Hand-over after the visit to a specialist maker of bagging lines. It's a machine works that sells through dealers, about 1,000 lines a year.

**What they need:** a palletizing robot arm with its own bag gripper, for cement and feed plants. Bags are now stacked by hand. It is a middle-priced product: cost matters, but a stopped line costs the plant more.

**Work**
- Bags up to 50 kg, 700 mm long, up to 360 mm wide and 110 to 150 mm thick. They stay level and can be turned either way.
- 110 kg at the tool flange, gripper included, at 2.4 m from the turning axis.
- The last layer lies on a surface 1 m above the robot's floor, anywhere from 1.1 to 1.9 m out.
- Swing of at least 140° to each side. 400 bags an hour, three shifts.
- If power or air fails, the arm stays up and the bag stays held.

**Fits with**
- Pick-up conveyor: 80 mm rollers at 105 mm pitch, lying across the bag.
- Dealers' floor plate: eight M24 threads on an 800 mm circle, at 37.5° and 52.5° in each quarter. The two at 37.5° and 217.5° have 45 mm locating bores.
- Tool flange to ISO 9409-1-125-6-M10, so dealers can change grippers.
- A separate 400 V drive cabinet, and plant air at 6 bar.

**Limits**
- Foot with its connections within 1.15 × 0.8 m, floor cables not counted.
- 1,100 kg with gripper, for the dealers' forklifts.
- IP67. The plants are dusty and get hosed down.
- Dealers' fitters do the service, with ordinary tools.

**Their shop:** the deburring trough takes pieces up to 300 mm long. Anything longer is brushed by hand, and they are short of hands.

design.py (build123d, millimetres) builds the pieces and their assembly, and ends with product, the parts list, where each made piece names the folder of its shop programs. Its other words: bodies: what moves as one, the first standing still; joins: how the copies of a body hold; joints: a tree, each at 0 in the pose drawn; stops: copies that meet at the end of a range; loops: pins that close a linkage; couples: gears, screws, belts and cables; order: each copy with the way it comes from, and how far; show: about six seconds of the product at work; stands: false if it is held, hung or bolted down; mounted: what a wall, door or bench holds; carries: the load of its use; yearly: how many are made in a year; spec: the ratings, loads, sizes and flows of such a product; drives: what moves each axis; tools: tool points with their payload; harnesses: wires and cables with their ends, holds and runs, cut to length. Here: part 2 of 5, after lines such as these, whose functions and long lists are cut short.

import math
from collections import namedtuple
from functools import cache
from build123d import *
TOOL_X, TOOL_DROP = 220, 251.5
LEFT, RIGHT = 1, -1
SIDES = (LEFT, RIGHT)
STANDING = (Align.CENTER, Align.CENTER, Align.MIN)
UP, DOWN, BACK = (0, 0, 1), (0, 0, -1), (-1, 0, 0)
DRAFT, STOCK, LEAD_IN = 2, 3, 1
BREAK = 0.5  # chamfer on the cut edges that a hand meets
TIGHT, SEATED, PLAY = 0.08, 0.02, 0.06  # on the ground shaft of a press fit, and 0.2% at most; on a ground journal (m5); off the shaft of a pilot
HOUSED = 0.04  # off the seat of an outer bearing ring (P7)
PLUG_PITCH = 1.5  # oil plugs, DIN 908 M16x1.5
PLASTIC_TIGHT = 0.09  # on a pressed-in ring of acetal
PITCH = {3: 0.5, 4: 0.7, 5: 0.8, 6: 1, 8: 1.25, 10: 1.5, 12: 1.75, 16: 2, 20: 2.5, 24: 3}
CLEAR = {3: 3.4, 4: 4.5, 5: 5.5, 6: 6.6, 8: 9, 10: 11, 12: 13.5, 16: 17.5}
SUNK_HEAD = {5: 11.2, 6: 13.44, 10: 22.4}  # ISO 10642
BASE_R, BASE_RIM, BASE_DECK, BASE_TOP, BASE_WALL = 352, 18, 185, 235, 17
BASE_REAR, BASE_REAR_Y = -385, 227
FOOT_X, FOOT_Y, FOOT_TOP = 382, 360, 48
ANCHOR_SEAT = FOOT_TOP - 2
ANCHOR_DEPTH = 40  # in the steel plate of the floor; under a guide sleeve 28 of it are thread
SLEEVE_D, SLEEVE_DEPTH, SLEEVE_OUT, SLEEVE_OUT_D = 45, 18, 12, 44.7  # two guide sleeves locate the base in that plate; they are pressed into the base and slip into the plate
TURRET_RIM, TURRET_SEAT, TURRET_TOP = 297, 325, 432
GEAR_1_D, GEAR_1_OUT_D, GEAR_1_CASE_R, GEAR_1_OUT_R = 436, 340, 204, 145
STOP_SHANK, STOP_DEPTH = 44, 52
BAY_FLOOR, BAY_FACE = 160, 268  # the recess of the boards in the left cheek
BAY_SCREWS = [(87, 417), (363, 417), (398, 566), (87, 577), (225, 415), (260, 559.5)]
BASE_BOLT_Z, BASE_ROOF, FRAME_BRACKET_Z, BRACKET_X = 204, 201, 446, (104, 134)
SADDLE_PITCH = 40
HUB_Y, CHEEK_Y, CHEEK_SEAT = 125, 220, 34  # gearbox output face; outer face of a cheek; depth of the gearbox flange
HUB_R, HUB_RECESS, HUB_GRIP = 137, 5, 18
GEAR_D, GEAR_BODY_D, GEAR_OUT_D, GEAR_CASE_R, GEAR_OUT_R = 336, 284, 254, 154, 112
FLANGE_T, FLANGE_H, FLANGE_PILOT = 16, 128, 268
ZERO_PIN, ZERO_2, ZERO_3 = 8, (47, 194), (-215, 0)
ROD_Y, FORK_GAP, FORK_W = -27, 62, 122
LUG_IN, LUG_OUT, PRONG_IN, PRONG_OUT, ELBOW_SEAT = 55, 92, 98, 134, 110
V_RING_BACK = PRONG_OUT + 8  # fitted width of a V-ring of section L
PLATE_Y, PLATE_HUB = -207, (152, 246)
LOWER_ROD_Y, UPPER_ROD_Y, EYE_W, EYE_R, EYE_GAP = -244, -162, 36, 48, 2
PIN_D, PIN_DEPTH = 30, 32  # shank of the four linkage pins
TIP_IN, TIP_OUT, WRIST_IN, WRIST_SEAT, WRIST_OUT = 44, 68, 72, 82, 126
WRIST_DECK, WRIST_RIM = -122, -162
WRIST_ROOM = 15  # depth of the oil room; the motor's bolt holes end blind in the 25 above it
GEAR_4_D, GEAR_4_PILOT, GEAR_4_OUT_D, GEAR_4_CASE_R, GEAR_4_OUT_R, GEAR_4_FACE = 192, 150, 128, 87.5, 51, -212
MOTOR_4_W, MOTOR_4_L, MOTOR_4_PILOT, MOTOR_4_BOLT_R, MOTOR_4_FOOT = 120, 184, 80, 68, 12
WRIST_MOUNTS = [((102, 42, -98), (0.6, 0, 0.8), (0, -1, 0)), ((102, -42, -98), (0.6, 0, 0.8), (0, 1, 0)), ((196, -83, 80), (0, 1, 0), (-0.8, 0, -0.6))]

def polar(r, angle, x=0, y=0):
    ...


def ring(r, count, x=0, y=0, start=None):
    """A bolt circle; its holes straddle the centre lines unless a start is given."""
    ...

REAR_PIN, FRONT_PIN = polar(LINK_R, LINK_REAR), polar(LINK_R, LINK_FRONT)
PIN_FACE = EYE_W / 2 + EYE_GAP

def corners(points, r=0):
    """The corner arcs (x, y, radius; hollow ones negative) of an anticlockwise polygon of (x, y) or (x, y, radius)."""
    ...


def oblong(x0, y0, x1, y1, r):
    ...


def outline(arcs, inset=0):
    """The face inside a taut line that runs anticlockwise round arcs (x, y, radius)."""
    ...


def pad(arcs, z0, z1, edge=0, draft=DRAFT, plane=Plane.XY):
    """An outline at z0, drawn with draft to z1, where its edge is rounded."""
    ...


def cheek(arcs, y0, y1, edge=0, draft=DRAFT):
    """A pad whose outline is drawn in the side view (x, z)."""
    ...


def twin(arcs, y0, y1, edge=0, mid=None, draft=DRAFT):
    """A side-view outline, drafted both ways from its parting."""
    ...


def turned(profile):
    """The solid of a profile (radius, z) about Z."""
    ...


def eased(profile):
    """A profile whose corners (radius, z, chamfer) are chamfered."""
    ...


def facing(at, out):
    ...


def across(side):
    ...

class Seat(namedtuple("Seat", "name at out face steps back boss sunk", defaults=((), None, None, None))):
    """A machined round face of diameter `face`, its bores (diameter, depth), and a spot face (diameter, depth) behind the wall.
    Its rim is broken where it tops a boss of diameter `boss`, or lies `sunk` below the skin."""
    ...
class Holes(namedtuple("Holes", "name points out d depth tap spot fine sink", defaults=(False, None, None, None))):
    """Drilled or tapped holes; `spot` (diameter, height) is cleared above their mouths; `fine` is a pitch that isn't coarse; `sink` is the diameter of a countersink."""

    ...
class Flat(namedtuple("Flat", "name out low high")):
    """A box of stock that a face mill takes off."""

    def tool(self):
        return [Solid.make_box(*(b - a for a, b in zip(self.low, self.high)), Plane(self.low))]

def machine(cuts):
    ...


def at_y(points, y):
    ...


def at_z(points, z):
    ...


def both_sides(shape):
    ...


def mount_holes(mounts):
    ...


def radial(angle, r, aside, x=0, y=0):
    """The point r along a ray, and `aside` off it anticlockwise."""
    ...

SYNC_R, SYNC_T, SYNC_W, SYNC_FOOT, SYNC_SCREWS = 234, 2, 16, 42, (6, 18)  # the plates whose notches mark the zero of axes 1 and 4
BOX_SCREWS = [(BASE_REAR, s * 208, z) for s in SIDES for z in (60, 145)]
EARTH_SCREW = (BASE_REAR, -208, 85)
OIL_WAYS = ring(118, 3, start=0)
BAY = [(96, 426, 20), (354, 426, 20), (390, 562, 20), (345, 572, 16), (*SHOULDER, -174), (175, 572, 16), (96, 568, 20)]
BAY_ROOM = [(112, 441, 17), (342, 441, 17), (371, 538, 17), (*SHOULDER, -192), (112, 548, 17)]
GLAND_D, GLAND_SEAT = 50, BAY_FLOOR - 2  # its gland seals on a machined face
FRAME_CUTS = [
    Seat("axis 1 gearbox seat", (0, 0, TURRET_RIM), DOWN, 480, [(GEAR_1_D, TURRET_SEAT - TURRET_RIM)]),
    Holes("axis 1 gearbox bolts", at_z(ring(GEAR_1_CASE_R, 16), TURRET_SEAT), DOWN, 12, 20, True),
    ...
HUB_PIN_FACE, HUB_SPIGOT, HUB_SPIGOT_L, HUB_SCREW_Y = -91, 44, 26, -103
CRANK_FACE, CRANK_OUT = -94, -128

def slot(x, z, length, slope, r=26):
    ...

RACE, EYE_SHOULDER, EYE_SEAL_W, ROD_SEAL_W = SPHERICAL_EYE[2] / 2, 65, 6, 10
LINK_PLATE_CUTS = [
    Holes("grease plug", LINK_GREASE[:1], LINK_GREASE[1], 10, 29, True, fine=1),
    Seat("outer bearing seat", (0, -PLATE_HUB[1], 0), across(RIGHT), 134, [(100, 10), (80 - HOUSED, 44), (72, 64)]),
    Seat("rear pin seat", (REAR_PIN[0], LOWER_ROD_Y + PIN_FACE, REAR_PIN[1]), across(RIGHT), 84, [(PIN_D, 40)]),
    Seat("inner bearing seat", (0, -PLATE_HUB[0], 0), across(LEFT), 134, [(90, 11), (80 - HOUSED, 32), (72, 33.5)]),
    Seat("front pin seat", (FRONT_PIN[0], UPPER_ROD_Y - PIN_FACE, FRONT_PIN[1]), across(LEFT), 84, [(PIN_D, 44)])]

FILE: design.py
@cache
def link_plate_body():
    rim = [(0, 0, 58), (88, 0, -28), (235, 108, -36), (*FRONT_PIN, 45), (140, 308, -100), (-185, 273, -100), (*REAR_PIN, 45), (-250, 48, -46), (-92, -12, -30)]
    window = corners([(-182, 126, 10), (-4, 32, 50), (156, 162, 10)])
    with BuildPart() as body:
        add(twin(rim, PLATE_Y - 15, PLATE_Y + 15, 4, draft=4))
        add([cheek(window, PLATE_Y, PLATE_Y + s * 16, draft=-8) for s in SIDES], mode=Mode.SUBTRACT)
        for a, b in (((-205, 147), (172, 187)), ((-200, 106), (-76, 40)), ((66, 55), (180, 151))):
            add([cheek([(*a, 11), (*b, 11)], PLATE_Y + s * 16, PLATE_Y + s * 9, 2, 20) for s in SIDES], mode=Mode.SUBTRACT)
        add(twin([(0, 0, 64)], -PLATE_HUB[1] - STOCK, -PLATE_HUB[0] + STOCK, 6, PLATE_Y, 3))
        relief = corners([radial(-35, r, aside) for r, aside in ((50, -50), (80, -50), (80, 50), (50, 50))], 5)  # for the upper rod, when axis 3 runs into its damper
        add(cheek(relief, UPPER_ROD_Y + EYE_W / 2, UPPER_ROD_Y - EYE_W / 2 - 2, 2, 1), mode=Mode.SUBTRACT)
        add(cheek([(*REAR_PIN, 39)], PLATE_Y, LOWER_ROD_Y + PIN_FACE - STOCK, draft=4))
        add(cheek([(*FRONT_PIN, 39)], PLATE_Y, UPPER_ROD_Y - PIN_FACE + STOCK, draft=4))
    return body.part


def make_link_plate():
    with BuildPart() as plate:
        add(link_plate_body())
        machine(LINK_PLATE_CUTS)
    return plate.part


HORN = [(0, 0, 58), (130, -124, 20), (280, -132, 12), (322, -62, -60), (*FRONT_PIN, 46), (92, 78, -56)]
HORN_IN = -88
HORN_BOSSES = [(234, 146), (196, 126), (234, 100), (196, 80)]
OIL_4 = (TOOL_X + 76, 0, WRIST_DECK)
WRIST_GREASE = [(0, s * 108, 57) for s in SIDES]
WRIST_HOUSING_CUTS = [
    *[Seat("pivot bearing seat", (0, s * WRIST_OUT, 0), across(s), 112, [(75, 8), (68 - HOUSED, WRIST_OUT - WRIST_SEAT), (62, 57)], boss=106) for s in SIDES],
    Seat("linkage pin seat", (FRONT_PIN[0], UPPER_ROD_Y + PIN_FACE, FRONT_PIN[1]), across(RIGHT), 84, [(PIN_D, PIN_DEPTH + 2)], boss=73.8),
    Holes("equipment bosses", at_y(HORN_BOSSES[:3], HORN_IN + 5), across(LEFT), 6, 12, True, sink=6 + 2 * BREAK),
    *mount_holes(WRIST_MOUNTS),
    *[Holes("web holes", [(x, y / 3, z)], out, 6, 12, True) for (x, y, z), out, _ in WRIST_MOUNTS[:2]],
    Holes("grease plugs", WRIST_GREASE, UP, 10, 25, True, fine=1),
    Seat("gearbox pilot", (TOOL_X, 0, WRIST_RIM), DOWN, 216, [(GEAR_4_PILOT, WRIST_ROOM), (MOTOR_4_PILOT, WRIST_ROOM + 1.5)], boss=208.5),
    Holes("gearbox bolts", at_z(ring(GEAR_4_CASE_R, 12, TOOL_X), WRIST_RIM), DOWN, 8, 18, True),
    Seat("motor pilot", (TOOL_X, 0, WRIST_DECK), UP, 164, [(MOTOR_4_PILOT, 29)]),
    Holes("oil filler", [OIL_4], UP, 16, 22, True, (28, 4), PLUG_PITCH),
    Holes("motor bolts", at_z(ring(MOTOR_4_BOLT_R, 4, TOOL_X), WRIST_DECK), UP, 8, 15, True)]


@cache
def wrist_housing_body():
    with BuildPart() as body:
        add(twin(HORN, -WRIST_OUT + 2, HORN_IN, 6, HORN_IN - 8))
        add(cheek([(66, -32, 16), (136, -106, 14), (226, -106, 14), (216, 112, 22), (92, 78, -78)], -WRIST_OUT, -WRIST_OUT + 15, 4, 20), mode=Mode.SUBTRACT)
        add(twin([(0, 0, 58), (130, -124, 20), (250, -133, 11), (190, -62, -56)], -HORN_IN, WRIST_OUT - 2, 6, -HORN_IN + 8))
        add(cheek([(66, -42, 20), (132, -108, 12)], WRIST_OUT, WRIST_OUT - 13, 3, 20), mode=Mode.SUBTRACT)
        add(both_sides(twin([(0, 0, 54)], WRIST_IN, WRIST_OUT + STOCK, 3, -HORN_IN + 8)))
        deck = corners([(112, -112), (285, -112), (326, -40), (326, 40), (275, 112), (112, 112)], 24)
        add(pad(deck, -146, WRIST_DECK + 2, 4))
        add(pad([(TOOL_X, 0, 105)], -140, WRIST_RIM - STOCK))
        add(cheek([(72, -88, 10), (128, -130, 10)], -100, 100, draft=0))  # cross web
        add([cheek([(x, z, 15)], HORN_IN - 4, HORN_IN + 5, 1.5, 10) for x, z in HORN_BOSSES])
        add(cheek(slot(231, 197, 58, 0, 14), HORN_IN - 4, HORN_IN + 5, 1.5, 10))
        add(cheek(slot(231, 197, 44, 0, 7), HORN_IN + 6, HORN_IN + 1, 1, 10), mode=Mode.SUBTRACT)
        add(cheek([(*FRONT_PIN, 39)], -WRIST_OUT + 8, UPPER_ROD_Y + PIN_FACE - STOCK, draft=5))
    return body.part


def make_wrist_housing():
    with BuildPart() as housing:
        add(wrist_housing_body())
        machine(WRIST_HOUSING_CUTS)
    return housing.part


# ================================================================ turned pieces; profiles are (radius, z, chamfer)
TAPER_ELBOW, TAPER_LINK, TAPER_WRIST = (60, 110, 23.75), (50, 80, 20), (40, 68, 19)  # 30212, 32010, 32008
HUB_BALL = (60, 110, 22)  # 6212; it floats on its pin, as the two gearboxes locate the arms
ELBOW_CONE, WRIST_CONE = ELBOW_SEAT + TAPER_ELBOW[2], WRIST_SEAT + TAPER_WRIST[2]
ELBOW_NUT = ELBOW_CONE + 5
LINK_CUPS = (PLATE_HUB[0] + 32, PLATE_HUB[1] - 44)
LINK_NUT = LINK_CUPS[1] + TAPER_LINK[2]
RELIEF, WASHER_TOP, DISC_T, DISC_RECESS, DISC_GRIP = 4, 24, 51.5, 12, 26
ELBOW_END, LINK_END, WRIST_END = 157, LINK_NUT + 13, 114
TOOL_BOLTS, DISC_DOWEL = ring(62.5, 6), (62.5, 0)  # ISO 9409-1-125-6-M10
DISC_CLOCK = 13  # the gearbox bolts stand between those holes
ADAPTER_H, STEM_L, GUIDE_L, JAW_SHAFT_D, JAW_SHAFT_L = 58, 121, 220, 25, 400
DISC_GROOVES = [p for z in (20, 35) for p in ((80, z - 1), (79, z - 1), (79, z + 1), (80, z + 1))]


def tight(d, over=TIGHT):
    return (d + min(over, d / 500)) / 2


def journal(d):
    return (d + SEATED) / 2


def sliding(d):
    return (d - PLAY / 2) / 2


def easy(d):
    return (d - PLAY) / 2


def tapped(d, z, depth, way=-1):
    """The profile of a tapped centre hole, from its mouth at z inward."""
    hole = Holes("", [], UP, d, depth, True)
    return [(d / 2, z), (d / 2, z + way * depth), (hole.drill / 2, z + way * depth), (hole.drill / 2, z + way * hole.drilled), (0, z + way * (hole.drilled + 0.18 * hole.drill))]


def nut_end(d, pitch, nut, end):
    """The end of a journal: a relief under the face of the lock nut, and the nut's thread."""
    root = d / 2 - 0.8 * pitch
    return [(journal(d), nut - RELIEF / 2), (root, nut - RELIEF / 2), (root, nut + RELIEF / 2), (d / 2, nut + RELIEF / 2), (d / 2, end, 0.8 * pitch)]


def thread(d, z0, z1, pitch=None, male=True):
    return {"male": male, "d": d, "pitch": pitch or PITCH[d], "from": (0, 0, z0), "to": (0, 0, z1)}


ELBOW_ROOT = [(tight(60), LUG_IN + 1, 1), (tight(60), LUG_OUT), (35, LUG_OUT), (35, ELBOW_SEAT - 0.5, 1), (journal(60), ELBOW_SEAT - 0.5)]
ELBOW_BOLT_SEAT, TANG_H = LINK_END - 21, 8  # the right shaft's bolt goes in from outside, under the link cap
ROD_FACE = FORK_GAP / 2 - 4  # of the parallel rod's eyes; its seals lie flush with it
O_SEAT_R, O_SEAT_W, O_LEAD, O_LEAD_ANGLE = 27, 2, 1.2, 20  # seat of the O-rings of link and parallel rod, and its lead-in (ISO 3601-2)
O_MOUTH_R, O_SEAT = O_SEAT_R + O_LEAD * math.tan(math.radians(O_LEAD_ANGLE)), PLATE_HUB[0] + O_LEAD
PROFILES = {
    "Stop pin": [(0, -125), (22, -125, 2), (22, -58), (25, -55), (25, 0), (tight(STOP_SHANK), 0), (tight(STOP_SHANK), STOP_DEPTH, 1), (0, STOP_DEPTH)],
    "Protection ring": [(58, -12, 2), (tight(160, PLASTIC_TIGHT), -12, 1), (tight(160, PLASTIC_TIGHT), 0), (87, 0), (87, 10, 3), (58, 10, 5)],
    "Guide sleeve": [(12.5, -SLEEVE_OUT, 0.5), (SLEEVE_OUT_D / 2, -SLEEVE_OUT, 1.5), (SLEEVE_OUT_D / 2, 0), (tight(SLEEVE_D), 0), (tight(SLEEVE_D), SLEEVE_DEPTH, 1.5), (12.5, SLEEVE_DEPTH, 0.5)],
    "Hub pin": [(6.75, -HUB_PIN_FACE - HUB_SPIGOT_L), (sliding(HUB_SPIGOT), -HUB_PIN_FACE - HUB_SPIGOT_L, 1), (sliding(HUB_SPIGOT), -HUB_PIN_FACE), (sliding(60), -HUB_PIN_FACE, 1),
                (sliding(60), HUB_BALL[2] - CRANK_FACE, 1), (10, HUB_BALL[2] - CRANK_FACE), (10, -HUB_SCREW_Y), (6.75, -HUB_SCREW_Y)],
    "Rod shaft": [*tapped(16, -FORK_W / 2, 24, 1)[::-1], (tight(62), -FORK_W / 2, 1), (tight(62), -FORK_GAP / 2 - 2), (30, -FORK_GAP / 2), (30, -RACE - 3), (29, -RACE), (journal(50), -RACE),
                  (journal(50), FORK_GAP / 2 - 4), (24, FORK_GAP / 2 - 1), (tight(46), FORK_GAP / 2 - 1), (tight(46), FORK_W / 2, 1), *tapped(16, FORK_W / 2, 24)],
    "Thrust washer": [(O_MOUTH_R, RACE), (29, RACE), (30, RACE + 3), (30, ROD_FACE + 0.5), (50, ROD_FACE + 0.5, 0.5), (50, FORK_GAP / 2, 0.5), (25.05, FORK_GAP / 2, 0.5),
                      (25.05, RACE + O_LEAD + O_SEAT_W), (O_SEAT_R, RACE + O_LEAD + O_SEAT_W), (O_SEAT_R, RACE + O_LEAD)],
    "Left elbow shaft": [*tapped(12, LUG_IN + 1, 22, 1)[::-1], *ELBOW_ROOT, *nut_end(60, 2, ELBOW_NUT, ELBOW_END), (18, ELBOW_END), (18, ELBOW_END + TANG_H, 1), (0, ELBOW_END + TANG_H)],
    "Right elbow shaft": [(6.75, LUG_IN + 1), *ELBOW_ROOT, *nut_end(60, 2, ELBOW_NUT, PLATE_HUB[0]), (journal(50), PLATE_HUB[0]), *nut_end(50, 1.5, LINK_NUT, LINK_END),
                          (10, LINK_END), (10, ELBOW_BOLT_SEAT), (6.75, ELBOW_BOLT_SEAT)],
    "Block disc": [(6.75, LUG_IN - 8), (41, LUG_IN - 8, 2), (41, LUG_IN, 0.5), (6.75, LUG_IN)],
    "Elbow support ring": [(30.05, ELBOW_CONE, 0.5), (36, ELBOW_CONE), (36, ELBOW_CONE + 1), (56, ELBOW_CONE + 1, 0.5), (56, V_RING_BACK), (61, V_RING_BACK),
                           (61, V_RING_BACK + 3, 0.5), (48, V_RING_BACK + 3, 0.5), (48, ELBOW_NUT), (30.05, ELBOW_NUT, 0.5)],
    "Link support ring": [(O_MOUTH_R, PLATE_HUB[0]), (35, PLATE_HUB[0], 0.5), (35, PLATE_HUB[0] + 11, 0.5), (30, PLATE_HUB[0] + 11), (30, PLATE_HUB[0] + 12),
                          (25.05, PLATE_HUB[0] + 12, 0.5), (25.05, O_SEAT + O_SEAT_W), (O_SEAT_R, O_SEAT + O_SEAT_W), (O_SEAT_R, O_SEAT)],
    "Linkage pin": [*tapped(10, -PIN_FACE - PIN_DEPTH, 14, 1)[::-1], (tight(PIN_D), -PIN_FACE - PIN_DEPTH, 1), (tight(PIN_D), -PIN_FACE), (22.5, -PIN_FACE), (22.5, -RACE, 0.5), (journal(35), -RACE),
                    (journal(35), RACE - 0.5, 1), *tapped(10, RACE - 0.5, 20)],
    "Locking washer": [(5.5, RACE), (22.5, RACE, 0.5), (22.5, EYE_W / 2 + 1), (41, EYE_W / 2 + 1), (41, WASHER_TOP, 1.5), (11.2, WASHER_TOP), (5.5, WASHER_TOP - 5.7)],
    "Wrist shaft": [(6, TIP_IN - 4), (32, TIP_IN - 4, 1), (32, TIP_IN), (tight(50), TIP_IN), (tight(50), WRIST_SEAT - 0.5, 1), (journal(40), WRIST_SEAT - 0.5),
                    *nut_end(40, 1.5, WRIST_CONE, WRIST_END), (9.5, WRIST_END), (9.5, WRIST_END - 6), (6, WRIST_END - 6)],
    "Tool disc": [(0, 8), (40, 8), (40, 0, 1), (80, 0, 1), *DISC_GROOVES, (80, DISC_T, 1), (GEAR_4_OUT_D / 2, DISC_T, 1), (GEAR_4_OUT_D / 2, DISC_T - DISC_RECESS), (0, DISC_T - DISC_RECESS)],
    "Claw adapter": [(32, -ADAPTER_H - 6, 1), (easy(80), -ADAPTER_H - 6, 1), (easy(80), -ADAPTER_H), (73, -ADAPTER_H, 1), (73, 0, 1), (easy(80), 0), (easy(80), 6, 1), (32, 6, 1)],
    "Pad stem": [*tapped(5, 0, 14, 1)[::-1], (10, 0, 0.5), (10, STEM_L, 1), (3, STEM_L), (3, STEM_L + 3), (4, STEM_L + 3), (4, STEM_L + 13, 1), (0, STEM_L + 13)]}
GROUND = {"Stop pin": [tight(STOP_SHANK)], "Guide sleeve": [tight(SLEEVE_D), SLEEVE_OUT_D / 2], "Hub pin": [sliding(HUB_SPIGOT), sliding(60)], "Rod shaft": [tight(62), 30, journal(50), tight(46)], "Thrust washer": [30],
          "Left elbow shaft": [tight(60), journal(60)], "Right elbow shaft": [tight(60), journal(60), journal(50)], "Linkage pin": [tight(PIN_D), journal(35)], "Wrist shaft": [tight(50), journal(40)]}  # radii
THREADS = {
    "Rod shaft": [thread(16, s * FORK_W / 2, s * (FORK_W / 2 - 24), male=False) for s in SIDES],
    "Left elbow shaft": [thread(12, LUG_IN + 1, LUG_IN + 23, male=False), thread(60, ELBOW_END, ELBOW_NUT, 2)],
    "Right elbow shaft": [thread(60, PLATE_HUB[0], ELBOW_NUT, 2), thread(50, LINK_END, LINK_NUT, 1.5)],
    "Linkage pin": [thread(10, RACE - 0.5, RACE - 20.5, male=False), thread(10, -PIN_FACE - PIN_DEPTH, 14 - PIN_FACE - PIN_DEPTH, male=False)],
    "Wrist shaft": [thread(40, WRIST_END, WRIST_CONE, 1.5)],
    "Pad stem": [thread(5, 0, 14, male=False), thread(8, STEM_L + 13, STEM_L + 2)]}


def lathe_piece(name, cuts=()):
    with BuildPart() as piece:
        add(turned(eased(PROFILES[name])))
        machine(cuts)
    return piece.part


DISC_PLUGS = [((*polar(80, a), 10), (*polar(1, a), 0)) for a in (110, 290)]  # they close the seats of the calibration tool
TOOL_DISC_CUTS = [Holes("gearbox bolts", at_z(ring(GEAR_4_OUT_R, 6, start=DISC_CLOCK), DISC_T - DISC_RECESS - DISC_GRIP), DOWN, CLEAR[10], DISC_GRIP + 1, spot=(17, 15)),
                  Holes("tool bolts", at_z(TOOL_BOLTS, 0), DOWN, 10, 24, True),
                  Holes("dowel", [(*DISC_DOWEL, 0)], DOWN, 10, 12),
                  Holes("zero pin", [(0, 80, 27.5)], across(LEFT), ZERO_PIN, 8),
                  *[Holes("gauge seats", [at], out, 10, 11, True, fine=1) for at, out in DISC_PLUGS]]
ADAPTER_CUTS = [Holes("tool bolts", at_z(TOOL_BOLTS, 0), UP, CLEAR[10], ADAPTER_H + 1), Holes("dowel", [(*DISC_DOWEL, 0)], UP, 10, 12),
                Holes("dowel", [(*DISC_DOWEL, -ADAPTER_H)], DOWN, 10, 12)]
TANG_CUTS = [Flat("spanner flat", UP, (-20, y, ELBOW_END), (20, y + 22, ELBOW_END + TANG_H)) for y in (-31.5, 9.5)]


def make_stop_pin():
    return lathe_piece("Stop pin")


def make_protection_ring():
    return lathe_piece("Protection ring")


def make_guide_sleeve():
    return lathe_piece("Guide sleeve")


def make_hub_pin():
    return lathe_piece("Hub pin")


def make_rod_shaft():
    return lathe_piece("Rod shaft")


def make_thrust_washer():
    return lathe_piece("Thrust washer")


def make_left_elbow_shaft():
    return lathe_piece("Left elbow shaft", TANG_CUTS)


def make_right_elbow_shaft():
    return lathe_piece("Right elbow shaft")


def make_block_disc():
    return lathe_piece("Block disc")


def make_elbow_support_ring():
    return lathe_piece("Elbow support ring")


def make_link_support_ring():
    return lathe_piece("Link support ring")


def make_linkage_pin():
    return lathe_piece("Linkage pin")


def make_locking_washer():
    return lathe_piece("Locking washer")


def make_wrist_shaft():
    return lathe_piece("Wrist shaft")


def make_pad_stem():
    return lathe_piece("Pad stem")


def make_tool_disc():
    return lathe_piece("Tool disc", TOOL_DISC_CUTS)


def make_claw_adapter():
    return lathe_piece("Claw adapter", ADAPTER_CUTS)


# ================================================================ sheet pieces, covers and boards
def plate(arcs, t, holes=(), cuts=()):
    """A flat piece from z = 0 to t; holes are (x, y, diameter)."""
    with BuildPart() as piece:
        with BuildSketch():
            add(outline(arcs))
            for x, y, d in holes:
                with Locations((x, y)):
                    Circle(d / 2, mode=Mode.SUBTRACT)
        extrude(amount=t)
        machine(cuts)
    return piece.part


def sized(points, d):
    return [(x, y, d) for x, y in points]


def strip(path, t, width, holes=(), notch=0):
    """A strip from z = 0 to width, bent along its middle line; the inner radius is t. Holes are (leg, mm from its start, z, diameter); a vee notch may mark its end."""
    with BuildPart() as piece:
        with BuildSketch():
            with BuildLine():
                FilletPolyline(*path, radius=1.5 * t)
            trace(line_width=t)
        extrude(amount=width, dir=UP)
        for leg, run, z, d in holes:
            way = (Vector(*path[leg + 1]) - Vector(*path[leg])).normalized()
            with Locations(facing(Vector(*path[leg], z) + way * run, way.cross(Vector(UP)))):
                Cylinder(d / 2, 2 * t, mode=Mode.SUBTRACT)
        if notch:
            way = Vector(*path[-1]) - Vector(*path[-2])
            with BuildSketch(Plane((*path[-1], width / 2), x_dir=way, z_dir=way.cross(Vector(UP)))):
                RegularPolygon(notch, 4)
            extrude(amount=t, both=True, mode=Mode.SUBTRACT)
    return piece.part


BOX_T, BOX_REAR, BOX_RIGHT, BOX_FLOOR, BOX_H = 2, -584, -310, 15, 186
BOX_FRONT = BASE_REAR - BOX_T / 2
GASKET_T, GASKET_FIT = 2.5, 1.8  # closed-cell EPDM foam, free and as the spacers let it be squeezed
LID_GASKET_T, LID_GASKET_FIT = 10, 7  # the posts let the wall's edge sink 3 into it, which takes up the weld's distortion
BOX_WALL_H = BOX_H - LID_GASKET_FIT
BOX_PATH = [(BOX_FRONT, 190), (BOX_FRONT, BASE_REAR_Y), (BOX_REAR, BASE_REAR_Y), (BOX_REAR, BOX_RIGHT), (-438, BOX_RIGHT), (BOX_FRONT, -BASE_REAR_Y), (BOX_FRONT, -190)]
POWER_SOCKET, SIGNAL_SOCKET = (BOX_REAR - BOX_T / 2, -130, 110), (BOX_REAR - BOX_T / 2, -220, 130)
AIR_SOCKET, TOOL_SOCKET = [(BOX_REAR - BOX_T / 2, y, 70) for y in (-75, 25)]  # air and IO-Link for the claw
POWER_D, SOCKET_D = 50, 20
BOX_HOLES = [*[(leg, run, z - BOX_FLOOR - BOX_T, CLEAR[6]) for leg, run in ((0, 18), (5, 19)) for _, _, z in BOX_SCREWS[:2]],
             (5, 19, EARTH_SCREW[2] - BOX_FLOOR - BOX_T, CLEAR[6]),
             *[(2, BASE_REAR_Y - y, z - BOX_FLOOR - BOX_T, d + 0.5)
               for (_, y, z), d in ((POWER_SOCKET, POWER_D), (SIGNAL_SOCKET, SOCKET_D), (AIR_SOCKET, SOCKET_D), (TOOL_SOCKET, SOCKET_D))]]
BOX_POSTS = [(-562, 205), (-562, -45), (-562, -288), (-450, -288), (-406, -90), (-406, 165)]
BOX_PORTS, BOX_STUD = [(55, 125), (-25, 70)], (-500, 120)  # glands of the robot's harness and the tool conduit; the earth studs of floor and lid
BOX_VENT = (-564, -130)
BOX_FLOOR_PLATE = (corners([(BASE_REAR - 0.5, 232), (BOX_REAR - 5, 232), (BOX_REAR - 5, BOX_RIGHT - 5), (-435, BOX_RIGHT - 5), (BASE_REAR - 0.5, -235)], 4), BOX_T,
                   [*sized(BOX_POSTS, CLEAR[6]), (*BOX_STUD, 5)])
BOX_LID_PLATE = (corners([(-372, 232), (-622, 232), (-600, BOX_RIGHT - 5), (-432, BOX_RIGHT - 5), (-372, -232)], 6), BOX_T,
                 [*sized(BOX_POSTS, CLEAR[6]), (*BOX_VENT, 20.5), (*BOX_STUD, 5)])
BOX_FRONT_PLATE = (oblong(BOX_PATH[-1][1], BOX_FLOOR + BOX_T, BOX_PATH[0][1], BOX_FLOOR + BOX_T + BOX_WALL_H, 0.3), BOX_T, sized(BOX_PORTS, GLAND_D + 0.5))
LID_GASKET, LID_GASKET_WINDOW = ([(x, y, r + grow) for x, y, r in corners(BOX_PATH[1:-1], 8)] for grow in (4.5, -7))
COVER_T = 4
SMB_AT, SMB_SIZE, SMB_POST = (166, 492), (120, 80), 12
BRAKE_AT, BRAKE_SIZE, BRAKE_POST = (318, 488), (56, 102), 90
BRAKE_SEAT, BUTTON_H, BUTTON_GAP = BAY_FLOOR - 2, 13, 0.6  # its posts stand on faces cut with the cover's, so that no cap rests on a button
BOARD_T, BOARD_EDGE, BOARD_CORNER = 1.6, 6, 2
BUTTON_PITCH = 22
BUTTONS = [(0, BUTTON_PITCH * (1.5 - k)) for k in range(4)]
COVER_BUTTONS = [(BRAKE_AT[0] + x, BRAKE_AT[1] - y) for x, y in BUTTONS]
BUTTON_HOLE, GUARD_SIZE = 14, (30, 118, 10)  # each button lies 6 down a finger well of the guard
GUARD_STUDS = [(0, s * 51) for s in SIDES]
GUARD_CUTS = [Holes("finger wells", at_z(BUTTONS, GUARD_SIZE[2]), UP, 19, GUARD_SIZE[2] + 1), Holes("studs", at_z(GUARD_STUDS, GUARD_SIZE[2]), UP, CLEAR[5], GUARD_SIZE[2] + 1)]
COVER_STUDS = [(BRAKE_AT[0] + x, BRAKE_AT[1] + y) for x, y in GUARD_STUDS]
GASKET_PLATE = (BAY, GASKET_T, sized(BAY_SCREWS, 11))
COVER_PLATE = (BAY, COVER_T, sized(BAY_SCREWS, CLEAR[6]) + sized(COVER_BUTTONS, BUTTON_HOLE) + sized(COVER_STUDS, 5))
BRACKET_T, BRACKET_W, BRACKET_TIE, BRACKET_PITCH = 4, 32, 52, 16  # two holes at this height take the screws of two clips, or a tie
BRACKET_PATH = [(147, BRACKET_T / 2), (18, BRACKET_T / 2), (18, BRACKET_TIE + 10)]
BRACKET_HOLES = [*[(0, BRACKET_PATH[0][0] - x, BRACKET_W / 2, CLEAR[8]) for x in BRACKET_X], *[(1, BRACKET_TIE - BRACKET_T / 2, (BRACKET_W + s * BRACKET_PITCH) / 2, CLEAR[6]) for s in SIDES]]
SYNC_STRIPS = {axis: ([(SYNC_FOOT, SYNC_T / 2), (0, SYNC_T / 2), (0, reach)], SYNC_T, SYNC_W, [(0, run, SYNC_W / 2, CLEAR[4]) for run in SYNC_SCREWS], 2) for axis, reach in ((1, 32), (4, 16))}
SADDLE_T, SADDLE_H = 12, 21
SADDLE_GAP = {LEFT: 10, RIGHT: 14}  # it squeezes the robot's bundle and the tool conduit side by side
SADDLE_PLATE = (corners([(-28, 0), (-14, 0), (-14, SADDLE_GAP[RIGHT], 6), (2, SADDLE_GAP[RIGHT], 1.8), (2, SADDLE_GAP[LEFT], 1.8), (13.5, SADDLE_GAP[LEFT], 4), (13.5, 0),
                         (28, 0), (28, SADDLE_H), (-28, SADDLE_H)], 2), SADDLE_T, [],
                [Holes("screws", [(s * SADDLE_PITCH / 2, 0, SADDLE_T / 2) for s in SIDES], across(RIGHT), 6, SADDLE_H + 2, True)])


def board_holes(size):
    return [(u * (size[0] / 2 - BOARD_EDGE), v * (size[1] / 2 - BOARD_EDGE)) for u in SIDES for v in SIDES]


SMB_POSTS, BRAKE_POSTS = ([(at[0] + x, at[1] + y) for x, y in board_holes(size)] for at, size in ((SMB_AT, SMB_SIZE), (BRAKE_AT, BRAKE_SIZE)))
BATTERY_AT, BATTERY_LUG = (185, 439), 36
BATTERY_SCREWS = [(BATTERY_AT[0] + s * BATTERY_LUG, BATTERY_AT[1]) for s in SIDES]
FRAME_CUTS += [Holes("measurement board and battery", at_y(SMB_POSTS + BATTERY_SCREWS, BAY_FLOOR), across(LEFT), 4, 10, True),
               Holes("brake board posts", at_y(BRAKE_POSTS, BRAKE_SEAT), across(LEFT), 4, 10, True, (25, 7))]


def board(size):
    return plate(oblong(-size[0] / 2, -size[1] / 2, size[0] / 2, size[1] / 2, BOARD_CORNER), BOARD_T, sized(board_holes(size), 4.3))


def make_box_wall():
    return strip(BOX_PATH, BOX_T, BOX_WALL_H, BOX_HOLES)


def make_box_floor():
    return plate(*BOX_FLOOR_PLATE)


def make_box_lid():
    return plate(*BOX_LID_PLATE)


def make_box_front():
    return plate(*BOX_FRONT_PLATE)


def make_lid_gasket():
    with BuildPart() as gasket:
        add(plate(LID_GASKET, LID_GASKET_T))
        extrude(outline(LID_GASKET_WINDOW), LID_GASKET_T, dir=UP, mode=Mode.SUBTRACT)
    return gasket.part


def make_button_guard():
    with BuildPart() as guard:
        Box(*GUARD_SIZE, align=STANDING)
        machine(GUARD_CUTS)
    return guard.part


def make_base_sync_plate():
    return strip(*SYNC_STRIPS[1])


def make_wrist_sync_plate():
    return strip(*SYNC_STRIPS[4])


def make_cover_gasket():
    with BuildPart() as gasket:
        add(plate(*GASKET_PLATE))
        extrude(outline(BAY_ROOM), GASKET_T, dir=UP, mode=Mode.SUBTRACT)
    return gasket.part


def make_board_cover():
    return plate(*COVER_PLATE)


def make_cable_bracket():
    return strip(BRACKET_PATH, BRACKET_T, BRACKET_W, BRACKET_HOLES)


def make_cable_saddle():
    return plate(*SADDLE_PLATE)


def make_measurement_board():
    return board(SMB_SIZE)


def make_brake_board():
    return board(BRAKE_SIZE)


# ================================================================ the claw; its origin is the middle of the tool disc's face
HUB_PLATE_T, PLATE_T = 12, 8
RAIL, RAIL_L, RAIL_Y, RAIL_SLOT = 60, 720, 107, 15  # 60 x 60 profile, slot 8
RAIL_TOP = -ADAPTER_H - HUB_PLATE_T
RAIL_BOTTOM, SLOT_Y = RAIL_TOP - RAIL, RAIL_Y + RAIL_SLOT
UNDERSIDE = RAIL_BOTTOM - PLATE_T
PILLOW_H, PILLOW_BOLTS, PILLOW_Y, PILLOW_FOOT = 36.5, 105, 158, 15  # UCP205
JAW_X, JAW_Z = -180, UNDERSIDE - PILLOW_H
LEVER_R, LEVER_ANGLE, LEVER_T, LEVER_EYE, JAW_STROKE = 90, 99, 20, 15, 100
JAW_BORE, JAW_CAP, JAW_TIE_R, JAW_FRONT, JAW_PISTON = 80, 95, 51, -14, 26  # the cylinder's bore, caps and tie rods; its room ends this far from the trunnions
JAW_REAR = JAW_FRONT - JAW_STROKE - JAW_PISTON
TRUNNION, BLOCK_T, BLOCK_SCREW = (-312, -66), 20, 24
TRUNNION_BUSH = (20, 23, 20)  # ISO 3547, flanged
LEVER_PIN = polar(LEVER_R, LEVER_ANGLE, JAW_X, JAW_Z)
CLEVIS = math.dist(TRUNNION, LEVER_PIN)
SWING_Y, SWING_T, LOCK_D = 190, 20, 50
BAR, BAR_L, BAR_X, BAR_Z = 20, 660, -35, (-111, -205)  # from the jaw shaft
BAR_BACK = BAR_X - BAR / 2
TINE_T, TINE_Y = 12, [105 * k for k in range(-3, 4)]
PAD_X, PAD_Y, GUIDE_Y, PAD_STROKE, PAD_T, PAD_W, PAD_L = 95, -47.5, 40, 80, 5, 150, 190
PAD_OUT = 58  # of the stroke, as drawn: the pads reach bags 100 to 175 thick
PAD_ROD_END = RAIL_BOTTOM - 7 - PAD_OUT
PAD_TOP_Z = PAD_ROD_END - STEM_L
COMPACT_BOLTS = ring(23, 4)  # ISO 21287, bore 32
VALVE_Y, VALVE_L, VALVE_W, VALVE_H = 168, 110, 72, 40
VALVE_SCREWS = [(s * 35, VALVE_Y) for s in SIDES]
DRIVER_HOLE = 20  # the claw bolts are driven from below
CLAW_BRACKET_X = 340  # where the tool conduit comes down
HUB_SCREWS = [(u * 53, v * RAIL_Y + w * RAIL_SLOT) for u in SIDES for v in SIDES for w in SIDES]
PAD_PLATE_SCREWS = [(u * 50, v * SLOT_Y) for u in SIDES for v in SIDES]
CARRIAGE_SCREWS = [(x, s * SLOT_Y) for x in (-268, -150) for s in SIDES]
PILLOW_SCREWS = [(JAW_X + u * PILLOW_BOLTS / 2, v * PILLOW_Y) for u in SIDES for v in SIDES]


def bored(name, d, t):
    """A seat of H7 through the origin of a plate."""
    return Seat(name, (0, 0, t), UP, d + 3 * LEAD_IN, [(d, t + 0.5)])


RAIL_OUT = RAIL_Y + RAIL / 2
HUB_PLATE = (oblong(-71, -RAIL_OUT, 71, 207, 10), HUB_PLATE_T, sized(TOOL_BOLTS, CLEAR[10]) + sized(HUB_SCREWS, CLEAR[8]) + [(0, 0, 76)],
             [bored("adapter pilot", 80, HUB_PLATE_T), Holes("dowel", [(*DISC_DOWEL, HUB_PLATE_T)], UP, 10, HUB_PLATE_T + 1),
              Holes("valve terminal", at_z(VALVE_SCREWS, HUB_PLATE_T), UP, 6, HUB_PLATE_T + 2, True)])
PAD_PLATE_END = [(120, -RAIL_OUT), (120, -23), (80, -23), (80, 23), (120, 23), (120, RAIL_OUT)]  # notched for the clevis of the open jaw
PAD_PLATE = (corners([(s * x, s * y) for s in SIDES for x, y in PAD_PLATE_END], 4), PLATE_T,
             sized(PAD_PLATE_SCREWS, CLEAR[8]) + [(s * PAD_X, PAD_Y, 24) for s in SIDES] + sized(TOOL_BOLTS, DRIVER_HOLE) + [(0, 0, 76)],
             [Holes("cylinder screws", [(s * PAD_X + x, PAD_Y + y, PLATE_T) for s in SIDES for x, y in COMPACT_BOLTS], UP, CLEAR[6], PLATE_T + 1),
              Holes("guide bushes", [(s * PAD_X, GUIDE_Y, PLATE_T) for s in SIDES], UP, 16, PLATE_T + 2)])
CARRIAGE_HALF = [(-290, -177), (-110, -177), (-110, -RAIL_OUT - 2, 4), (-121, -RAIL_OUT - 2, 4), (-121, -24), (-238, -24)]
CARRIAGE_PLATE = (corners(CARRIAGE_HALF + [(x, -y, *r) for x, y, *r in reversed(CARRIAGE_HALF)], 6), PLATE_T, sized(CARRIAGE_SCREWS, CLEAR[8]) + sized(PILLOW_SCREWS, CLEAR[10]))
SWING_PLATE = ([(0, 0, 39), (-44, -52, 30), (-50, -112, 23), (BAR_BACK - 8, -212, 8), (BAR_BACK + 22, -66, -22)], SWING_T, [(0, 0, LOCK_D - 3)],
               [bored("locking bush seat", LOCK_D, SWING_T), Holes("bar screws", [(BAR_BACK, z, SWING_T / 2) for z in BAR_Z], (1, 0, 0), 6, 12, True)])
LEVER_PLATE = ([(0, 0, 39), (*polar(64, LEVER_ANGLE - 38), -20), (*polar(LEVER_R, LEVER_ANGLE), 16), (*polar(64, LEVER_ANGLE + 38), -20)], LEVER_T, [(0, 0, LOCK_D - 3)],
               [bored("locking bush seat", LOCK_D, LEVER_T), *[Seat("eye", (*polar(LEVER_R, LEVER_ANGLE), (LEVER_T + s * LEVER_EYE) / 2), (0, 0, s), 88) for s in SIDES],
                Holes("pin", [(*polar(LEVER_R, LEVER_ANGLE), (LEVER_T + LEVER_EYE) / 2)], UP, 16, LEVER_T - 2)])
TINE_PLATE = (corners([(BAR_BACK, -92, 2), (BAR_BACK - 17, -92, 5), (BAR_BACK - 17, -278, 26), (147, -285, 1.5), (147, -280, 1.5), (105, -271, 40), (BAR_BACK, -260, 16)]), TINE_T, [],
              [Holes("bar screws", [(BAR_BACK, z, TINE_T / 2) for z in BAR_Z], (1, 0, 0), 6, 19, True)])
BAR_SCREWS = sorted(TINE_Y + [s * SWING_Y for s in SIDES])
BAR_CUTS = [Holes("tine screws", [(BAR / 2, y, 0) for y in BAR_SCREWS], (1, 0, 0), CLEAR[6], BAR + 1, sink=SUNK_HEAD[6])]  # no head stands on the bag's side
BLOCK_SIZE, BLOCK_MIDDLE, BLOCK_DROP = (72, 50), -5, TRUNNION[1] - (RAIL_TOP - RAIL_SLOT)
BLOCK_CUTS = [Holes("trunnion", [(0, 0, BLOCK_T)], UP, TRUNNION_BUSH[1], BLOCK_T + 2), Holes("screws", [(s * BLOCK_SCREW, -BLOCK_DROP, BLOCK_T) for s in SIDES], UP, CLEAR[8], BLOCK_T + 1)]
PAD_PATH = [(-PAD_L / 2, 23), (-PAD_L / 2, -PAD_T / 2), (PAD_L / 2, -PAD_T / 2), (PAD_L / 2, 23)]
PAD_MIDDLE = -10
PAD_HOLES = [(1, PAD_L / 2 + y - PAD_MIDDLE, PAD_W / 2 + x - math.copysign(PAD_X, x), DRIVER_HOLE) for x, y in TOOL_BOLTS if round(x)]
PAD_CUTS = [Holes("screws", [(y - PAD_MIDDLE, -PAD_T, PAD_W / 2) for y in (PAD_Y, GUIDE_Y)], across(RIGHT), CLEAR[5], PAD_T + 1, sink=SUNK_HEAD[5])]
SLOT_LIP = 2.2
T_SLOT = [(-4.1, 0), (-4.1, SLOT_LIP), (-8.2, SLOT_LIP), (-8.2, 5), (-4.2, 9), (4.2, 9), (8.2, 5), (8.2, SLOT_LIP), (4.1, SLOT_LIP), (4.1, 0)]


def quartered(points):
    return [[(round(z.real, 3), round(z.imag, 3)) for x, y in points for z in [complex(x, y) * 1j ** k]] for k in range(4)]


RAIL_OUTLINE = sum(quartered([(-RAIL / 2, -RAIL / 2), *[(s * RAIL_SLOT + x, y - RAIL / 2) for s in (-1, 1) for x, y in T_SLOT]]), [])
RAIL_VOID = sum(quartered([(-10, -10), (-10, -18.5), (-4.5, -23), (-4.5, -27.8), (4.5, -27.8), (4.5, -23), (10, -18.5)]), [])


def make_rail():
    with BuildPart() as rail:
        with BuildSketch(Plane.YZ):
            Polygon(*RAIL_OUTLINE, align=None)
            Polygon(*RAIL_VOID, align=None, mode=Mode.SUBTRACT)
        extrude(amount=RAIL_L / 2, both=True)
    return rail.part


def make_hub_plate():
    return plate(*HUB_PLATE)


def make_pad_plate():
    return plate(*PAD_PLATE)


def make_carriage_plate():
    return plate(*CARRIAGE_PLATE)


def make_swing_arm():
    return plate(*SWING_PLATE)


def make_jaw_lever():
    return plate(*LEVER_PLATE)


def make_tine():
    return plate(*TINE_PLATE)


def make_pressure_pad():
    with BuildPart() as piece:
        add(strip(PAD_PATH, PAD_T, PAD_W, PAD_HOLES))
        machine(PAD_CUTS)
    return piece.part


def make_jaw_shaft():
    with BuildPart() as shaft:
        Cylinder(JAW_SHAFT_D / 2, JAW_SHAFT_L)
    return shaft.part


def make_tine_bar():
    with BuildPart() as bar:
        Box(BAR, BAR_L, BAR)
        machine(BAR_CUTS)
    return bar.part


def make_trunnion_block():
    with BuildPart() as block:
        with Locations((0, BLOCK_MIDDLE)):
            Box(*BLOCK_SIZE, BLOCK_T, align=STANDING)
        machine(BLOCK_CUTS)
    return block.part


# ================================================================ bought parts, to their catalogue sizes
HEAD = {4: (7, 3), 5: (8.5, 4), 6: (10, 5), 8: (13, 6), 10: (16, 8), 12: (18, 10), 16: (24, 14)}  # ISO 4762: head, key

def tube(bore, outside, z0, z1):
    return turned([(bore / 2, z0), (outside / 2, z0), (outside / 2, z1), (bore / 2, z1)])


def hexagon(flats, z0, z1):
    with BuildPart() as bar:
        with BuildSketch(Plane.XY.offset(z0)):
            RegularPolygon(flats / 2, 6, major_radius=False)
        extrude(amount=z1 - z0)
    return bar.part


def joined(solids, less=()):
    with BuildPart() as part:
        add(solids)
        if less:
            add(less, mode=Mode.SUBTRACT)
    return part.part


def spread(points, shape):
    return [Pos(*p) * shape for p in points]


def block(x0, y0, x1, y1, z0, z1, r=2):
    return pad(oblong(x0, y0, x1, y1, r), z0, z1, draft=0)


@cache
def cap_screw(d, length):
    head, key = HEAD[d]
    return joined([turned(eased([(0, -length), (d / 2, -length, d / 20), (d / 2, 0), (head / 2, 0), (head / 2, d, d / 10), (0, d)]))], [hexagon(key, 0.45 * d, d)])


def sunk_screw(d, length, key):
    head = SUNK_HEAD[d] / 2
    return joined([turned([(0, -length), (d / 2, -length), (d / 2, d / 2 - head), (head, 0), (0, 0)])], [hexagon(key, -0.44 * d, 0)])


def make_oil_plug():
    return joined([tube(0, 16, -12, 0), tube(0, 26, 0, 5)], [hexagon(8, -2, 5)])


def make_grease_plug():
    return joined([tube(0, 10, -8, 0)], [hexagon(5, -4, 0)])


def stud(d, length):
    return turned(eased([(0, 0), (d / 2, 0), (d / 2, length, 0.6), (0, length)]))


def make_anchor_bolt():
    return joined([tube(0, 24, -ANCHOR_DEPTH, 122), tube(0, 46, ANCHOR_SEAT, FOOT_TOP + 4), hexagon(36, FOOT_TOP + 4, FOOT_TOP + 24)])


def nut(d, flats, high):
    return joined([hexagon(flats, 0, high)], [tube(0, d, 0, high)])


def lock_nut(d, outside, high):
    return joined([turned(eased([(d / 2, 0), (outside / 2, 0, 2), (outside / 2, high, 0.5), (d / 2, high)]))],
                  [Rot(0, 0, 90 * k) * block(outside / 2 - 3, -3.5, outside, 3.5, 0, high, 0.5) for k in range(4)])


def spacer(d, flats, length, stud=0):
    holes = [tube(0, d, length - 2.5 * d, length)] + ([] if stud else [tube(0, d, 0, 2.5 * d)])
    return joined([hexagon(flats, 0, length)] + ([tube(0, d, -stud, 0)] if stud else []), holes)


def o_ring(bore, cord):
    return Solid.make_torus((bore + cord) / 2, cord / 2)


def lip_seal(d, outside, w):
    r, big = d / 2, outside / 2
    return turned([(r + 1, 0), (big, 0), (big, w), (big - 1.5, w), (big - 1.5, 1.5), (r + 2.2, 1.5), (r + 2.2, w - 1), (r, w - 1), (r, w - 3)])


def end_cap(d, w):
    return turned(eased([(0, w - 2), (d / 2 - 2, w - 2), (d / 2 - 2, 0), (d / 2, 0, 0.5), (d / 2, w, 1), (0, w)]))


def taper_bearing(d, outside, w):
    """Cup, and cone with its rollers; the cup's back lies on z = 0."""
    r, wall = d / 2, (outside - d) / 2
    race = lambda z: r + 0.62 * wall + 0.28 * wall * z / w
    cup = turned([(race(0) + 0.04, 0), (outside / 2, 0), (outside / 2, 0.78 * w), (race(0.78 * w) + 0.04, 0.78 * w)])
    roller = Pos(race(w / 2) - 0.205 * wall, 0, w / 2) * Rot(0, math.degrees(math.atan(0.28 * wall / w)), 0) * tube(0, 0.4 * wall, -0.3 * w, 0.3 * w)
    cone = turned([(r, 0.08 * w), (r + 0.27 * wall, 0.08 * w), (r + 0.49 * wall, 0.86 * w), (r + 0.65 * wall, 0.86 * w), (r + 0.65 * wall, w), (r, w)])
    return cup, joined([cone, *[Rot(0, 0, 20 * k + 10) * roller for k in range(18)]])


def spherical_bearing(d, outside, w):
    """Outer ring, and inner ring with its two rows of rollers; the middle lies on z = 0."""
    r, wall = d / 2, (outside - d) / 2
    race = r + 0.76 * wall
    outer = turned([(race - 0.1 * w + 0.04, -w / 2), (outside / 2, -w / 2), (outside / 2, w / 2), (race - 0.1 * w + 0.04, w / 2), (race + 0.04, 0)])
    rollers = [Rot(0, 0, 24 * k + 6 * s + 12) * Pos(race - 0.046 * w - 0.225 * wall, 0, s * 0.23 * w) * Rot(0, -11.3 * s, 0) * tube(0, 0.44 * wall, -0.17 * w, 0.17 * w) for k in range(15) for s in SIDES]
    return outer, joined([tube(d, d + 0.68 * wall, -w / 2, w / 2), *rollers])


def ball_bearing(d, outside, w, z=0):
    """Outer ring, and inner ring with its balls, from z upward."""
    pitch, ball = (d + outside) / 4, 0.3 * min((outside - d) / 2, w)
    outer = joined([tube(2 * pitch + 1.2 * ball, outside, z, z + w)], [Pos(0, 0, z + w / 2) * Solid.make_torus(pitch, ball + 0.04)])
    return outer, joined([tube(d, 2 * pitch - 1.2 * ball, z, z + w), *[Rot(0, 0, 30 * k + 15) * Pos(pitch, 0, z + w / 2) * Solid.make_sphere(ball) for k in range(12)]])


class Reducer(namedtuple("Reducer", "out_d flange race disc crank_r spur_r hollow shell case_holes out_holes groove")):
    """A two-stage cycloidal gearbox."""

    @property
    def levels(self):
        low = self.flange + 1 + self.race
        return low, low + 2 * self.disc + 3, low + 2 * self.disc + 3 + self.race

    def case(self, lugs=()):
        r, (low, high, _), pin = self.out_d / 2 + 1, self.levels, self.race / 5
        body = turned(eased([(r, self.shell[0][1]), *self.shell, (r, self.shell[-1][1]), (r, high), (r - pin, high), (r - pin, low), (r, low)]))
        return joined([body, *lugs, *spread(ring(r - pin, 40), tube(0, 1.6 * pin, low + 1, high - 1))], [*self.case_holes.tool(), tube(*self.groove)])

    def case_ring(self):
        """The O-ring that seals the case to its casting; its cord of 3 is squeezed to 2.3."""
        inner, outer, low, high = self.groove
        return joined([Pos(0, 0, (low + high) / 2) * o_ring((inner + outer) / 2 - 3, 3)])

    def carrier(self, *more):
        (low, high, top), seat = self.levels, self.out_d - 2 * self.race
        return joined([tube(self.hollow, self.out_d - PLAY, 0, self.flange), tube(self.hollow, seat, self.flange, low), tube(self.hollow, seat, high, top), *more,
                       *spread(ring(self.crank_r, 3, start=60), tube(0, 2.4 * self.race, low, high))],
                      [*self.out_holes.tool(), *spread(ring(self.crank_r, 3, start=0), tube(0, 1.6 * self.race, self.flange + 4, top))])

    def bearing(self):
        return ball_bearing(self.out_d - 2 * self.race, self.out_d + 2, self.race)

    def cycloid(self):
        """Thirty-nine lobes, drawn in the middle of their orbit"""
        r = self.out_d / 2 + 0.8 - 0.36 * self.race
        return joined([tube(self.hollow + 1.5 * self.race, 2 * r, 0, self.disc)],
                      [*spread(ring(r + 0.15 * self.race, 39), tube(0, 0.7 * self.race, 0, self.disc)), *spread(ring(self.crank_r, 3, start=0), tube(0, 2.2 * self.race, 0, self.disc)),
                       *spread(ring(self.crank_r, 3, start=60), tube(0, 2.8 * self.race, 0, self.disc))])

    def crankshaft(self):
        low, high, top = self.levels
        return joined([tube(0, 1.6 * self.race, self.flange + 4, top + 1), tube(0, 2.2 * self.race, low, high), tube(0, 2 * self.spur_r, top + 1, top + 1 + 0.7 * self.race)])


def bolt_circle(r, count, z, out, d, depth, tap=False, start=None):
    return Holes("", at_z(ring(r, count, start=start), z), out, d, depth, tap)


GEAR_1_Z = BASE_TOP - HUB_RECESS
GEAR_1_LUG, GEAR_1_FLANGE, GEAR_1_SEAT, CENTRE_GEAR_R, CENTRE_GEAR_Z = 42, TURRET_RIM - GEAR_1_Z, TURRET_SEAT - GEAR_1_Z, 150, 137
GEAR_SEAT, GEAR_TOP, GEAR_4_SEAT = CHEEK_Y - CHEEK_SEAT - HUB_Y, CHEEK_Y - HUB_Y, WRIST_RIM - GEAR_4_FACE
GEAR_4_FLANGE = GEAR_4_SEAT - 26
GEAR_1 = Reducer(GEAR_1_OUT_D, 32, 18, 19, 116, 38, 120,
                 [(194, 7, 2), (194, GEAR_1_FLANGE), (easy(GEAR_1_D), GEAR_1_FLANGE), (easy(GEAR_1_D), GEAR_1_SEAT, 1), (177, GEAR_1_SEAT), (177, 111)],
                 bolt_circle(GEAR_1_CASE_R, 16, GEAR_1_LUG, DOWN, CLEAR[12], 54), bolt_circle(GEAR_1_OUT_R, 12, 0, DOWN, 16, 22, True),
                 (374.8, 383.2, GEAR_1_SEAT - 2.3, GEAR_1_SEAT))
GEAR_2 = Reducer(GEAR_OUT_D, 27, 16, 15, 70, 50, 0,
                 [(GEAR_BODY_D / 2, 7, 2), (GEAR_BODY_D / 2, GEAR_SEAT), (easy(GEAR_D), GEAR_SEAT, 1), (easy(GEAR_D), GEAR_TOP), (easy(FLANGE_PILOT), GEAR_TOP), (easy(FLANGE_PILOT), GEAR_TOP + 5, 1)],
                 bolt_circle(GEAR_CASE_R, 16, GEAR_TOP, UP, CLEAR[12], 35), bolt_circle(GEAR_OUT_R, 24, 0, DOWN, 12, 19, True), (276.8, 285.2, GEAR_TOP - 2.3, GEAR_TOP))
GEAR_4 = Reducer(GEAR_4_OUT_D, 22, 8, 7, 36, 26, 0,
                 [(78, 13, 1), (78, GEAR_4_FLANGE), (GEAR_4_D / 2, GEAR_4_FLANGE, 1), (GEAR_4_D / 2, GEAR_4_SEAT), (easy(GEAR_4_PILOT), GEAR_4_SEAT), (easy(GEAR_4_PILOT), GEAR_4_SEAT + WRIST_ROOM - 3, 1)],
                 bolt_circle(GEAR_4_CASE_R, 12, GEAR_4_FLANGE, DOWN, CLEAR[8], 27), bolt_circle(GEAR_4_OUT_R, 6, 0, DOWN, 10, 15.5, True, DISC_CLOCK),
                 (GEAR_4_PILOT - 4.6, GEAR_4_PILOT, GEAR_4_SEAT + 4, GEAR_4_SEAT + 8.2))
CABLE_TUBE_D = 130


def make_axis_1_case():
    return GEAR_1.case([Rot(0, 0, 22.5 * k + 11.25) * block(185, -17, 216, 17, GEAR_1_LUG, GEAR_1_FLANGE, 5) for k in range(16)])


SYNC_FLAT = GEAR_4_D / 2 - 0.5
SYNC_HOLES = Holes("", [(0, SYNC_FLAT, GEAR_4_SEAT - 1 - run) for run in SYNC_SCREWS], across(LEFT), 4, 8, True)


def make_axis_4_case():
    return joined([GEAR_4.case()], [block(-15, SYNC_FLAT, 15, SYNC_FLAT + 5, 0, GEAR_4_SEAT + 1), *SYNC_HOLES.tool()])


def make_axis_1_carrier():
    return joined([GEAR_1.carrier(tube(GEAR_1.hollow, CABLE_TUBE_D, 10, TURRET_TOP - 16 - GEAR_1_Z))], spread(OIL_WAYS, tube(0, 10, 0, GEAR_1.flange + 4)))


def make_centre_gear():
    small, z = GEAR_1.crank_r - GEAR_1.spur_r - 0.5, CENTRE_GEAR_Z
    return turned([(67, 111), (small, 111), (small, 126), (95, 126), (95, z), (CENTRE_GEAR_R, z), (CENTRE_GEAR_R, z + 18), (82.5, z + 18), (82.5, z), (77, z), (77, z - 2), (67, z - 2)])
